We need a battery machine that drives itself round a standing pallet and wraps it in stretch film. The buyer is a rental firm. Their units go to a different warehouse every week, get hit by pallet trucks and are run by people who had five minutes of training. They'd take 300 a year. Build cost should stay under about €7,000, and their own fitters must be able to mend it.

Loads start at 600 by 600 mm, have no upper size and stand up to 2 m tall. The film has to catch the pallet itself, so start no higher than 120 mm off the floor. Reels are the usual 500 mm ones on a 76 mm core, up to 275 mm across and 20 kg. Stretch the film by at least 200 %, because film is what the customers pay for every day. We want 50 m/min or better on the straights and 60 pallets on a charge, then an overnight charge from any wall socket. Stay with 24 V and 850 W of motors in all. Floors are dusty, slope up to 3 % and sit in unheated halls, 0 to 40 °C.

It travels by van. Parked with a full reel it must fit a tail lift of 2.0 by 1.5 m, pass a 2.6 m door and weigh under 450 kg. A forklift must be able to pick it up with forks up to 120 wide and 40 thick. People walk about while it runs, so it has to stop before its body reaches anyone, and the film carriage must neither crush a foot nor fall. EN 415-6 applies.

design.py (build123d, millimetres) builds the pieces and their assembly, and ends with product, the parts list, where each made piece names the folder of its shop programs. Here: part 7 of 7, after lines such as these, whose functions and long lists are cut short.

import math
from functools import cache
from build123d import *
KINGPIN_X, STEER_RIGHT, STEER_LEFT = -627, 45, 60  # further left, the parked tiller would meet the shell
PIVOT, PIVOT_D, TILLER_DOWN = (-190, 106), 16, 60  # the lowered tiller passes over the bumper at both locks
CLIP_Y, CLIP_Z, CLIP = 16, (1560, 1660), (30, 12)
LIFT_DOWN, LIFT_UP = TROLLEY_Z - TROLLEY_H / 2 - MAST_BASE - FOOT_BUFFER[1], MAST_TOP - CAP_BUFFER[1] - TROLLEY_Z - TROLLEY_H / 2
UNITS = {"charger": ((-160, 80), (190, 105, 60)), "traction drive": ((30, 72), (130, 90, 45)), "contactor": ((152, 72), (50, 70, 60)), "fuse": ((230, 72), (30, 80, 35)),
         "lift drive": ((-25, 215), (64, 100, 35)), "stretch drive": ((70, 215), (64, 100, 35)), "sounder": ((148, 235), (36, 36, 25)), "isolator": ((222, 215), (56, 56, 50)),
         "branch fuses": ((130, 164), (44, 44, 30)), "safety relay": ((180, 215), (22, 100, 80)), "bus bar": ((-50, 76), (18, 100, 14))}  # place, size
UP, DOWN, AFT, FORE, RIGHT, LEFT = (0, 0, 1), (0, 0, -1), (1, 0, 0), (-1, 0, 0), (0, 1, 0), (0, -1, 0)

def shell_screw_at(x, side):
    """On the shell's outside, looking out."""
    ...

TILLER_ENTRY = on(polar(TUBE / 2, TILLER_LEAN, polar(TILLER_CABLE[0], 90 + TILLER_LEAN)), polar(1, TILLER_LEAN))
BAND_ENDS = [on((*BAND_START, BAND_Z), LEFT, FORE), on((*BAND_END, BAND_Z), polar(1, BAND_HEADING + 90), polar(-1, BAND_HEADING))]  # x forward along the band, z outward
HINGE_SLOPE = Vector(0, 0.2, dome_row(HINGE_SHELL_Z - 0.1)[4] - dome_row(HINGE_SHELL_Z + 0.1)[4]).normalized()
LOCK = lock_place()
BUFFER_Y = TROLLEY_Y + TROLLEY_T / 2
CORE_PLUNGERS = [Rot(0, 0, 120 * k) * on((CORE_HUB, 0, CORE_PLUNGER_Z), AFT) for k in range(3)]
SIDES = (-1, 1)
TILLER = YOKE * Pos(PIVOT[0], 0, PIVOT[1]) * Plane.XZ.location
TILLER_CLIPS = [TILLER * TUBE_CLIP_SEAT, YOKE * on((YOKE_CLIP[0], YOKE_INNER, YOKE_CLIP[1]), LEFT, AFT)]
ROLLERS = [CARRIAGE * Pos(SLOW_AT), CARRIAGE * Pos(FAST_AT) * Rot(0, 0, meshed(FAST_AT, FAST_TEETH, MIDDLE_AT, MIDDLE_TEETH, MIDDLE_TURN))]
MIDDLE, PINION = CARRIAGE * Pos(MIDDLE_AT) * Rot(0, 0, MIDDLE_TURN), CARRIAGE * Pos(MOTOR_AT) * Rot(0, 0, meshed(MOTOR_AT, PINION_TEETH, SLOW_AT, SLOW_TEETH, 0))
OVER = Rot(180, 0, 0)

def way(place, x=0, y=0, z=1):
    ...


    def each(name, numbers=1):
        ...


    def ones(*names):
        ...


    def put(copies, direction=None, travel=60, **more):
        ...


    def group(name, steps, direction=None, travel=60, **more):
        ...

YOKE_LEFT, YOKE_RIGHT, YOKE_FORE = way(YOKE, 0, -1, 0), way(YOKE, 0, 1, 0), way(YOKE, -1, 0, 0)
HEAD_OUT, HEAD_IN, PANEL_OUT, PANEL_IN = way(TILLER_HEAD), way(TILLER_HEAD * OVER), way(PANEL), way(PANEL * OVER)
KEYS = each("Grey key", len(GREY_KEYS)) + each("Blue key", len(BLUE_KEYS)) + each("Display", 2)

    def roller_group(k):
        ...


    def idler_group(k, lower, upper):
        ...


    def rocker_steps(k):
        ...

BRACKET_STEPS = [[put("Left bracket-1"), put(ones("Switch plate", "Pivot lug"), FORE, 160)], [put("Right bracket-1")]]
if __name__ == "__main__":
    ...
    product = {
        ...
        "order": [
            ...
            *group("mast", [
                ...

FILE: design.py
                put(each("Cover stud", 2), path=[[15, 0, 0], [0, 0, 470]]),
                put(each("Tensioner stud", 2), AFT, 200), put([*each("Carrier stud", 2), *each("Feed stud", 3), "Mast grommet-1"], FORE),
                put("Foot buffer-1", path=[[0, 0, 30], [0, -BUFFER_Y, 0], [160, 0, 0]]), put([*each("Cable clip", len(CLIP_Z)), *each("Feed clip", 3), "Carrier end-1"], AFT, 200), put(each("Carrier nut", 2) + each("Feed nut", 3), AFT, 200),
                put("Mast socket-1", FORE), put(each("Socket screw", 4), FORE, 100),
                put(each("Limit sensor nut", 2), AFT, 200), put(each("Limit sensor", 2), FORE), put(each("Limit sensor nut", (3, 4)), FORE, 80),
                put(["Beacon base-1", "Beacon lens-1"], FORE), put("Beacon nut-1", AFT, 200),
                *group("trolley", [
                    put("Trolley plate-1"), put(each("Trolley side", 2), FORE), put("Chain anchor-1", LEFT, 30), put("Carrier lug-1", RIGHT, 30), put(each("Side lug", 2), LEFT), put(each("Side lug", (3, 4)), RIGHT),
                    put(f"Cable clip-{len(CLIP_Z) + 1}", RIGHT, 30), put(each("Carriage dowel", 2), AFT), put("Carrier end-2", UP, 100), put(each("Carrier screw", 2), AFT, 80),
                    *[step for k, out in enumerate((LEFT, LEFT, RIGHT, RIGHT), 1) for step in (
                        put([f"Side hub-{k}", f"Side roller-{k}"], out), put(f"Side bolt-{k}", path=[[40, 0, 0], [60 * part for part in out]]), put(f"Side washer-{k}", FORE), put(f"Side nut-{k}", FORE))],
                    *[put([f"Guide hub-{k}", f"Guide roller-{k}"], LEFT if k < 5 else RIGHT, 80) for k in range(1, 9)],
                    *[step for numbers, out, back in (((1, 2), LEFT, RIGHT), ((3, 4), RIGHT, LEFT)) for step in (
                        put(each("Guide screw", numbers) + each("Rear guide screw", numbers), out, 80), put(each("Guide washer", numbers), back, 20), put(each("Guide nut", numbers), back, 20))],
                ], UP, 1120),
                put(["Lift gearmotor-1", "Lift shaft-1"], FORE, 100), put(each("Lift motor screw", 4), AFT, 200), put("Lift key-1", path=[[0, 0, 10], [160, 0, 0]]),
                put("Lift sprocket-1", AFT, 200), put("Sprocket washer-1", AFT, 200), put("Sprocket screw-1", AFT, 200),
                put("Tensioner-1", FORE), put(each("Tensioner washer", 2), FORE), put(each("Tensioner nut", 2), FORE), put("Jack screw-1", UP), put("Idler spacer-1", AFT, 200),
                put("Pulse sensor-1", FORE, 80), put("Pulse sensor nut-1", AFT, 200), put("Pulse sensor nut-2", FORE),
                put(["Idler sprocket bearing-1", "Idler sprocket-1"], AFT, 200), put("Idler sprocket screw-1", AFT, 200),
                put("Lift chain-1", in_place="threaded"),
                put("Fall arrester-1", path=[[0, -14, 0], [140, 0, 0]]), put(each("Arrester bolt", 2), LEFT, 20),
                put("Chain guard-1", UP, 2000), *group("mast cap", [put("Mast cap-1"), put(["Guard lug-2", "Arrester bar-1"], DOWN), put(["Arrester eye-1", *each("Cap buffer", 2)], DOWN), put(each("Cap buffer screw", 2), UP)], UP),
                put("Lifting eye-1", UP), put(each("Guard screw", 2), AFT),
                *group("lift cover", [put("Lift cover-1"), put("Lift cover top-1", UP), put("Lift cover floor-1", DOWN)], FORE, 140), put(each("Cover screw", 2), UP), put(each("Cover nut", 2), FORE, 120),
            ], UP, 150),
            put(each("Mast bolt", 4), UP), put(each("Mast nut", 4), DOWN),

            *group("carriage", [
                put("Bottom plate-1"), put(each("Upright", 3) + each("Gate lug", 2), UP), put("Back plate-1", FORE), put(ones("Left wall", "Right wall"), AFT, 140), put("Back grommet-1", AFT), put(each("Wall grommet", 3), LEFT, 20),
                put(["Dancer bush-1", *each("Trip hanger", 3)], UP), put("Photocell-1", RIGHT), put(each("Photocell screw", 2), AFT, 240),
                put(each("Roller stub", 2), UP), put(each("Roller stub screw", 2), DOWN),
                *group("slow roller", roller_group(1), UP, 560), *group("fast roller", roller_group(2), UP, 560),
                *group("gate", [put("Gate-1"), put("Gate foot-1", DOWN), put("Gate head-1", UP), put("Gate knuckle-1", AFT), *group("first idler", idler_group(1, "Gate stub-1", "Gate stub-2"), FORE),
                                put("Gate stub screw-1", DOWN), put(["Gate stub screw-2", "Gate magnet-1"], UP)], UP, 560),
                put("Gate bolt-1", LEFT, 130), put("Gate nut-1", RIGHT, 20),
                *[put([f"Trip switch-{k}", f"Trip switch plunger-{k}"], UP) for k in (1, 2, 3)], put(each("Trip switch screw", 6), UP), put("Carriage socket-1", LEFT), put(each("Socket screw", range(5, 9)), LEFT, 100),
                *group("second idler", idler_group(2, "Lower stub-1", "Upper stub-1"), UP, 560), put("Lower stub screw-1", DOWN),
                *group("dancer", [put("Dancer shaft-1"), put("Dancer arm-1", DOWN), put("Dancer arm-2", UP, 80), *group("dancer roller", idler_group(3, "Dancer stub-1", "Dancer stub-2"), AFT),
                                  put("Dancer stub screw-1", DOWN), put("Dancer stub screw-2", UP), put("Dancer spacer-1", UP, 80)], UP, 560),
                *group("top plate", [put("Top plate-1"), put("Sensor grommet-1", UP), put("Dancer bush-2", DOWN), put(each("Cam stop", 2), UP), put(["Stretch gearmotor-1", "Stretch shaft-1"], DOWN), put(each("Stretch motor screw", 4), UP),
                                     put(["Middle stub-1", "Gate switch-1"], UP), put("Gate switch nut-1", UP, 80), put("Middle washer-1", DOWN), put("Middle screw-1", DOWN)], UP, 320),
                put(each("Top plate washer", 3), UP), put([*each("Top plate screw", 3), "Upper stub screw-1"], UP), put(["Gate latch-1", "Gate latch pin-1"], DOWN),
                *[step for k in (1, 2) for step in group(f"bearing seat {k}", [put(f"Bearing seat-{k}"), put([f"Roller outer ring-{k + 2}", f"Roller inner ring-{k + 2}"], DOWN)], UP)],
                put(each("Seat screw", 8), UP), put(each("Gear spacer", 2), UP),
                put("Dancer cam-1", UP), put(["Cam washer-1", "Cam post-1", "Dancer spring post-1"], UP), put("Cam screw-1", UP), put("Dancer spring-1", UP),
                *group("dancer sensor", [put("Sensor bracket-1"), put("Dancer sensor-1", AFT), put("Dancer sensor nut-1", FORE), put("Dancer sensor nut-2", AFT)], UP), put(each("Sensor bracket screw", 2), UP),

                *[put(f"Gear key-{k}", path=[[8 * part for part in way(shaft, 1, 0, 0)], [0, 0, 40]]) for k, shaft in enumerate((*ROLLERS, PINION), 1)],
                *group("middle gear", [put("Middle gear-1"), put(["Roller outer ring-5", "Roller inner ring-5"], DOWN)], UP),
                put("Slow gear-1", UP), put(["Fast gear-1", "Motor pinion-1"], UP), put([*each("Gear washer", 3), "Middle washer-2"], UP), put([*each("Gear screw", 3), "Middle screw-2"], UP),
                put(each("Cover standoff", 4), UP), put("Gear cover-1", UP, 120), put(each("Gear cover screw", 4), UP),
                put("Reel spindle-1", UP), put("Reel spindle bolt-1", DOWN), *[put(copy, UP, 470) for copy in ones("Friction disc", "Lower hub", "Drag washer", "Drag spring", "Drag collar")],
                *[put([f"Core plunger-{k}", f"Core ball-{k}"], way(place), 30) for k, place in enumerate(CORE_PLUNGERS, 1)], put("Drag collar screw-1", AFT), put("Upper hub-1", UP), put("Reel washer-1", UP), put("Reel screw-1", UP),
                *group("trip plate", [put("Trip plate-1"), put(each("Trip cam", 3), UP), put(each("Trip screw", (4, 5, 6)), DOWN)], DOWN), put(each("Trip screw", 3), DOWN),
            ], AFT),
            put(each("Carriage screw", 4), FORE, 200),

            *group("tray", [put("Tray-1"), put([*ones("Charger", "Traction controller", "Contactor", "Main fuse", "Isolator", "Sounder", "Branch fuses", "Safety relay", "Bus bar"), *each("Speed controller", 2), *each("Board standoff", 6)], FORE, 100),
                            put(each("Unit screw", 2 * len(UNITS)), FORE, 100), put("Control board-1", FORE, 100), put(each("Control board screw", 6), FORE, 100),
                            put("Stay eye-2", FORE), put("Stay screw-1", FORE), put("Stay nut-1", AFT)], path=[[0, 0, 20], [-60, 0, 0], [0, 0, 400]]),
            put(each("Tray screw", 3), UP, 320), *[put(copy, UP) for copy in ones("Earth washer", "Earth terminal", "Earth screw")],
            put("Battery-1", UP, 320), put("Battery-2", UP, 320), put(each("Pole cap", 4), UP), put(each("Battery rod", 4), UP, 260), put(each("Battery clamp", 2), UP), put(each("Battery nut", 4), UP),

            *group("cover", [
                put("Shell-1"), put("Shell strip-1", path=[list(-20 * HINGE_SLOPE), [0, 0, -650]]),
                *group("hatch", [
                    put("Hatch-1"), put("Hatch strip-1", DOWN), put(["Lock barrel-1", "Lock plug-1"], way(LOCK)), put("Lock nut-1", way(LOCK * OVER)), put("Panel gasket-1", PANEL_OUT),
                    *group("panel", [put("Panel plate-1"), put(each("Keypad standoff", 6), PANEL_OUT), put("Foil spacer-1", PANEL_OUT), put("Keypad foil-1", PANEL_OUT), put(["Reset button-1", "Reset cap-1"], PANEL_OUT), put(["Stop button-1", "Stop head-1"], PANEL_OUT), put(each("Button nut", 2), PANEL_IN),
                                     *group("keypad", [put("Keypad board-1"), put(KEYS, PANEL_OUT)], PANEL_IN), put(each("Keypad screw", 6), PANEL_IN)], PANEL_OUT, 80),
                    put(each("Panel screw", 4), PANEL_OUT), put([*each("Panel washer", 3), "Stay eye-1"], PANEL_IN), put(each("Panel nut", 4), PANEL_IN),
                    *[put([f"Hatch leaf-{k}", f"Shell leaf-{k}"], DOWN) for k in (1, 2)], put(each("Hatch leaf screw", 4), UP), put(each("Hatch leaf nut", 4), DOWN),
                ], path=[[0, 0, 3], [0, -8, 14], [0, -200, 200]]),
                put(each("Shell leaf screw", 4), list(HINGE_SLOPE)), put(each("Shell leaf nut", 4), path=[list(-20 * HINGE_SLOPE), [0, 0, -650]]),
                *[put(copy, path=[[20 * part for part in way(LOCK * OVER)], [0, 0, -400]]) for copy in ("Lock cam-1", "Lock screw-1")],
            ], UP, 640),
            *[put(each(name, range(4 * k + 1, 4 * k + 5)), way(shell_screw_at(0, side))) for k, side in enumerate(SIDES) for name in ("Shell washer", "Shell screw")],

            *group("tiller", [
                put("Tiller tube-1"), put("Tiller cheek-1", YOKE_LEFT), put("Tiller cheek-2", YOKE_RIGHT), put("Head back-1", HEAD_OUT), put("Head box-1", HEAD_OUT, 140), put("Head rim-1", HEAD_OUT),
                put("Tiller grip-1", YOKE_LEFT), put("Tiller grip-2", YOKE_RIGHT),
                put("Tiller clip-1", way(TILLER_CLIPS[0], -1, 0, 0), 120), put("Tube clip screw-1", YOKE_RIGHT), put("Tiller grommet-1", way(TILLER * TILLER_ENTRY), 20),
                *group("head lid", [put("Head lid-1"), put(["Drive button-1", *each("Drive button cap", 2)], HEAD_OUT), put("Drive button nut-1", HEAD_IN)], HEAD_OUT), put(each("Head screw", 2), HEAD_OUT),
            ], YOKE_FORE, 100),
            put("Tiller pin-1", YOKE_LEFT, 100), put("Tiller circlip-1", YOKE_RIGHT),
            put(each("Short gas spacer", 2), DOWN), put("Short gas bolt-1", YOKE_RIGHT), put("Gas nut-2", YOKE_LEFT),

            *group("bumper", [put("Bumper band-1"), *[step for k, (end, bracket) in enumerate(zip(BAND_ENDS, BRACKET_STEPS), 1) for step in (
                *group(f"bumper end {k}", [*bracket, *rocker_steps(k)], way(end * OVER), 30), put(f"Bumper clamp-{k}", way(end)), put(each("Bumper screw", range(4 * k - 3, 4 * k + 1)), way(end)))]], FORE, 700),
            put(each("Bracket screw", 3), LEFT), put(each("Bracket screw", range(4, 8)), RIGHT),
            put(["Film core-1", "Film-1"], UP, 480),
        ],
        "show": [
            {"move": {"steering": STEER_RIGHT, "lift": -LIFT_DOWN + 20}, "seconds": 1.2},
            {"move": {"left wheel": 360, "lift": LIFT_UP - 20, "fast roller": 1440, "reel": -150, "dancer": 15, "first idler": -2500, "second idler": 3800, "dancer roller": -3800, "feeler wheel": -340, "left front wheel": 450, "right front wheel": 450}, "seconds": 2.6, "steady": True},
            {"move": {"steering": 0, "left wheel": 480, "lift": 0, "fast roller": 2160, "reel": -230, "dancer": 0, "first idler": -3750, "second idler": 5700, "dancer roller": -5700, "feeler wheel": -450, "left front wheel": 600, "right front wheel": 600}, "seconds": 1.4},
            {"move": {"tiller": TILLER_DOWN}, "seconds": 0.8},
        ],
        "spec": {"grams": 340000, "volts": 24, "watts": 850},
    }
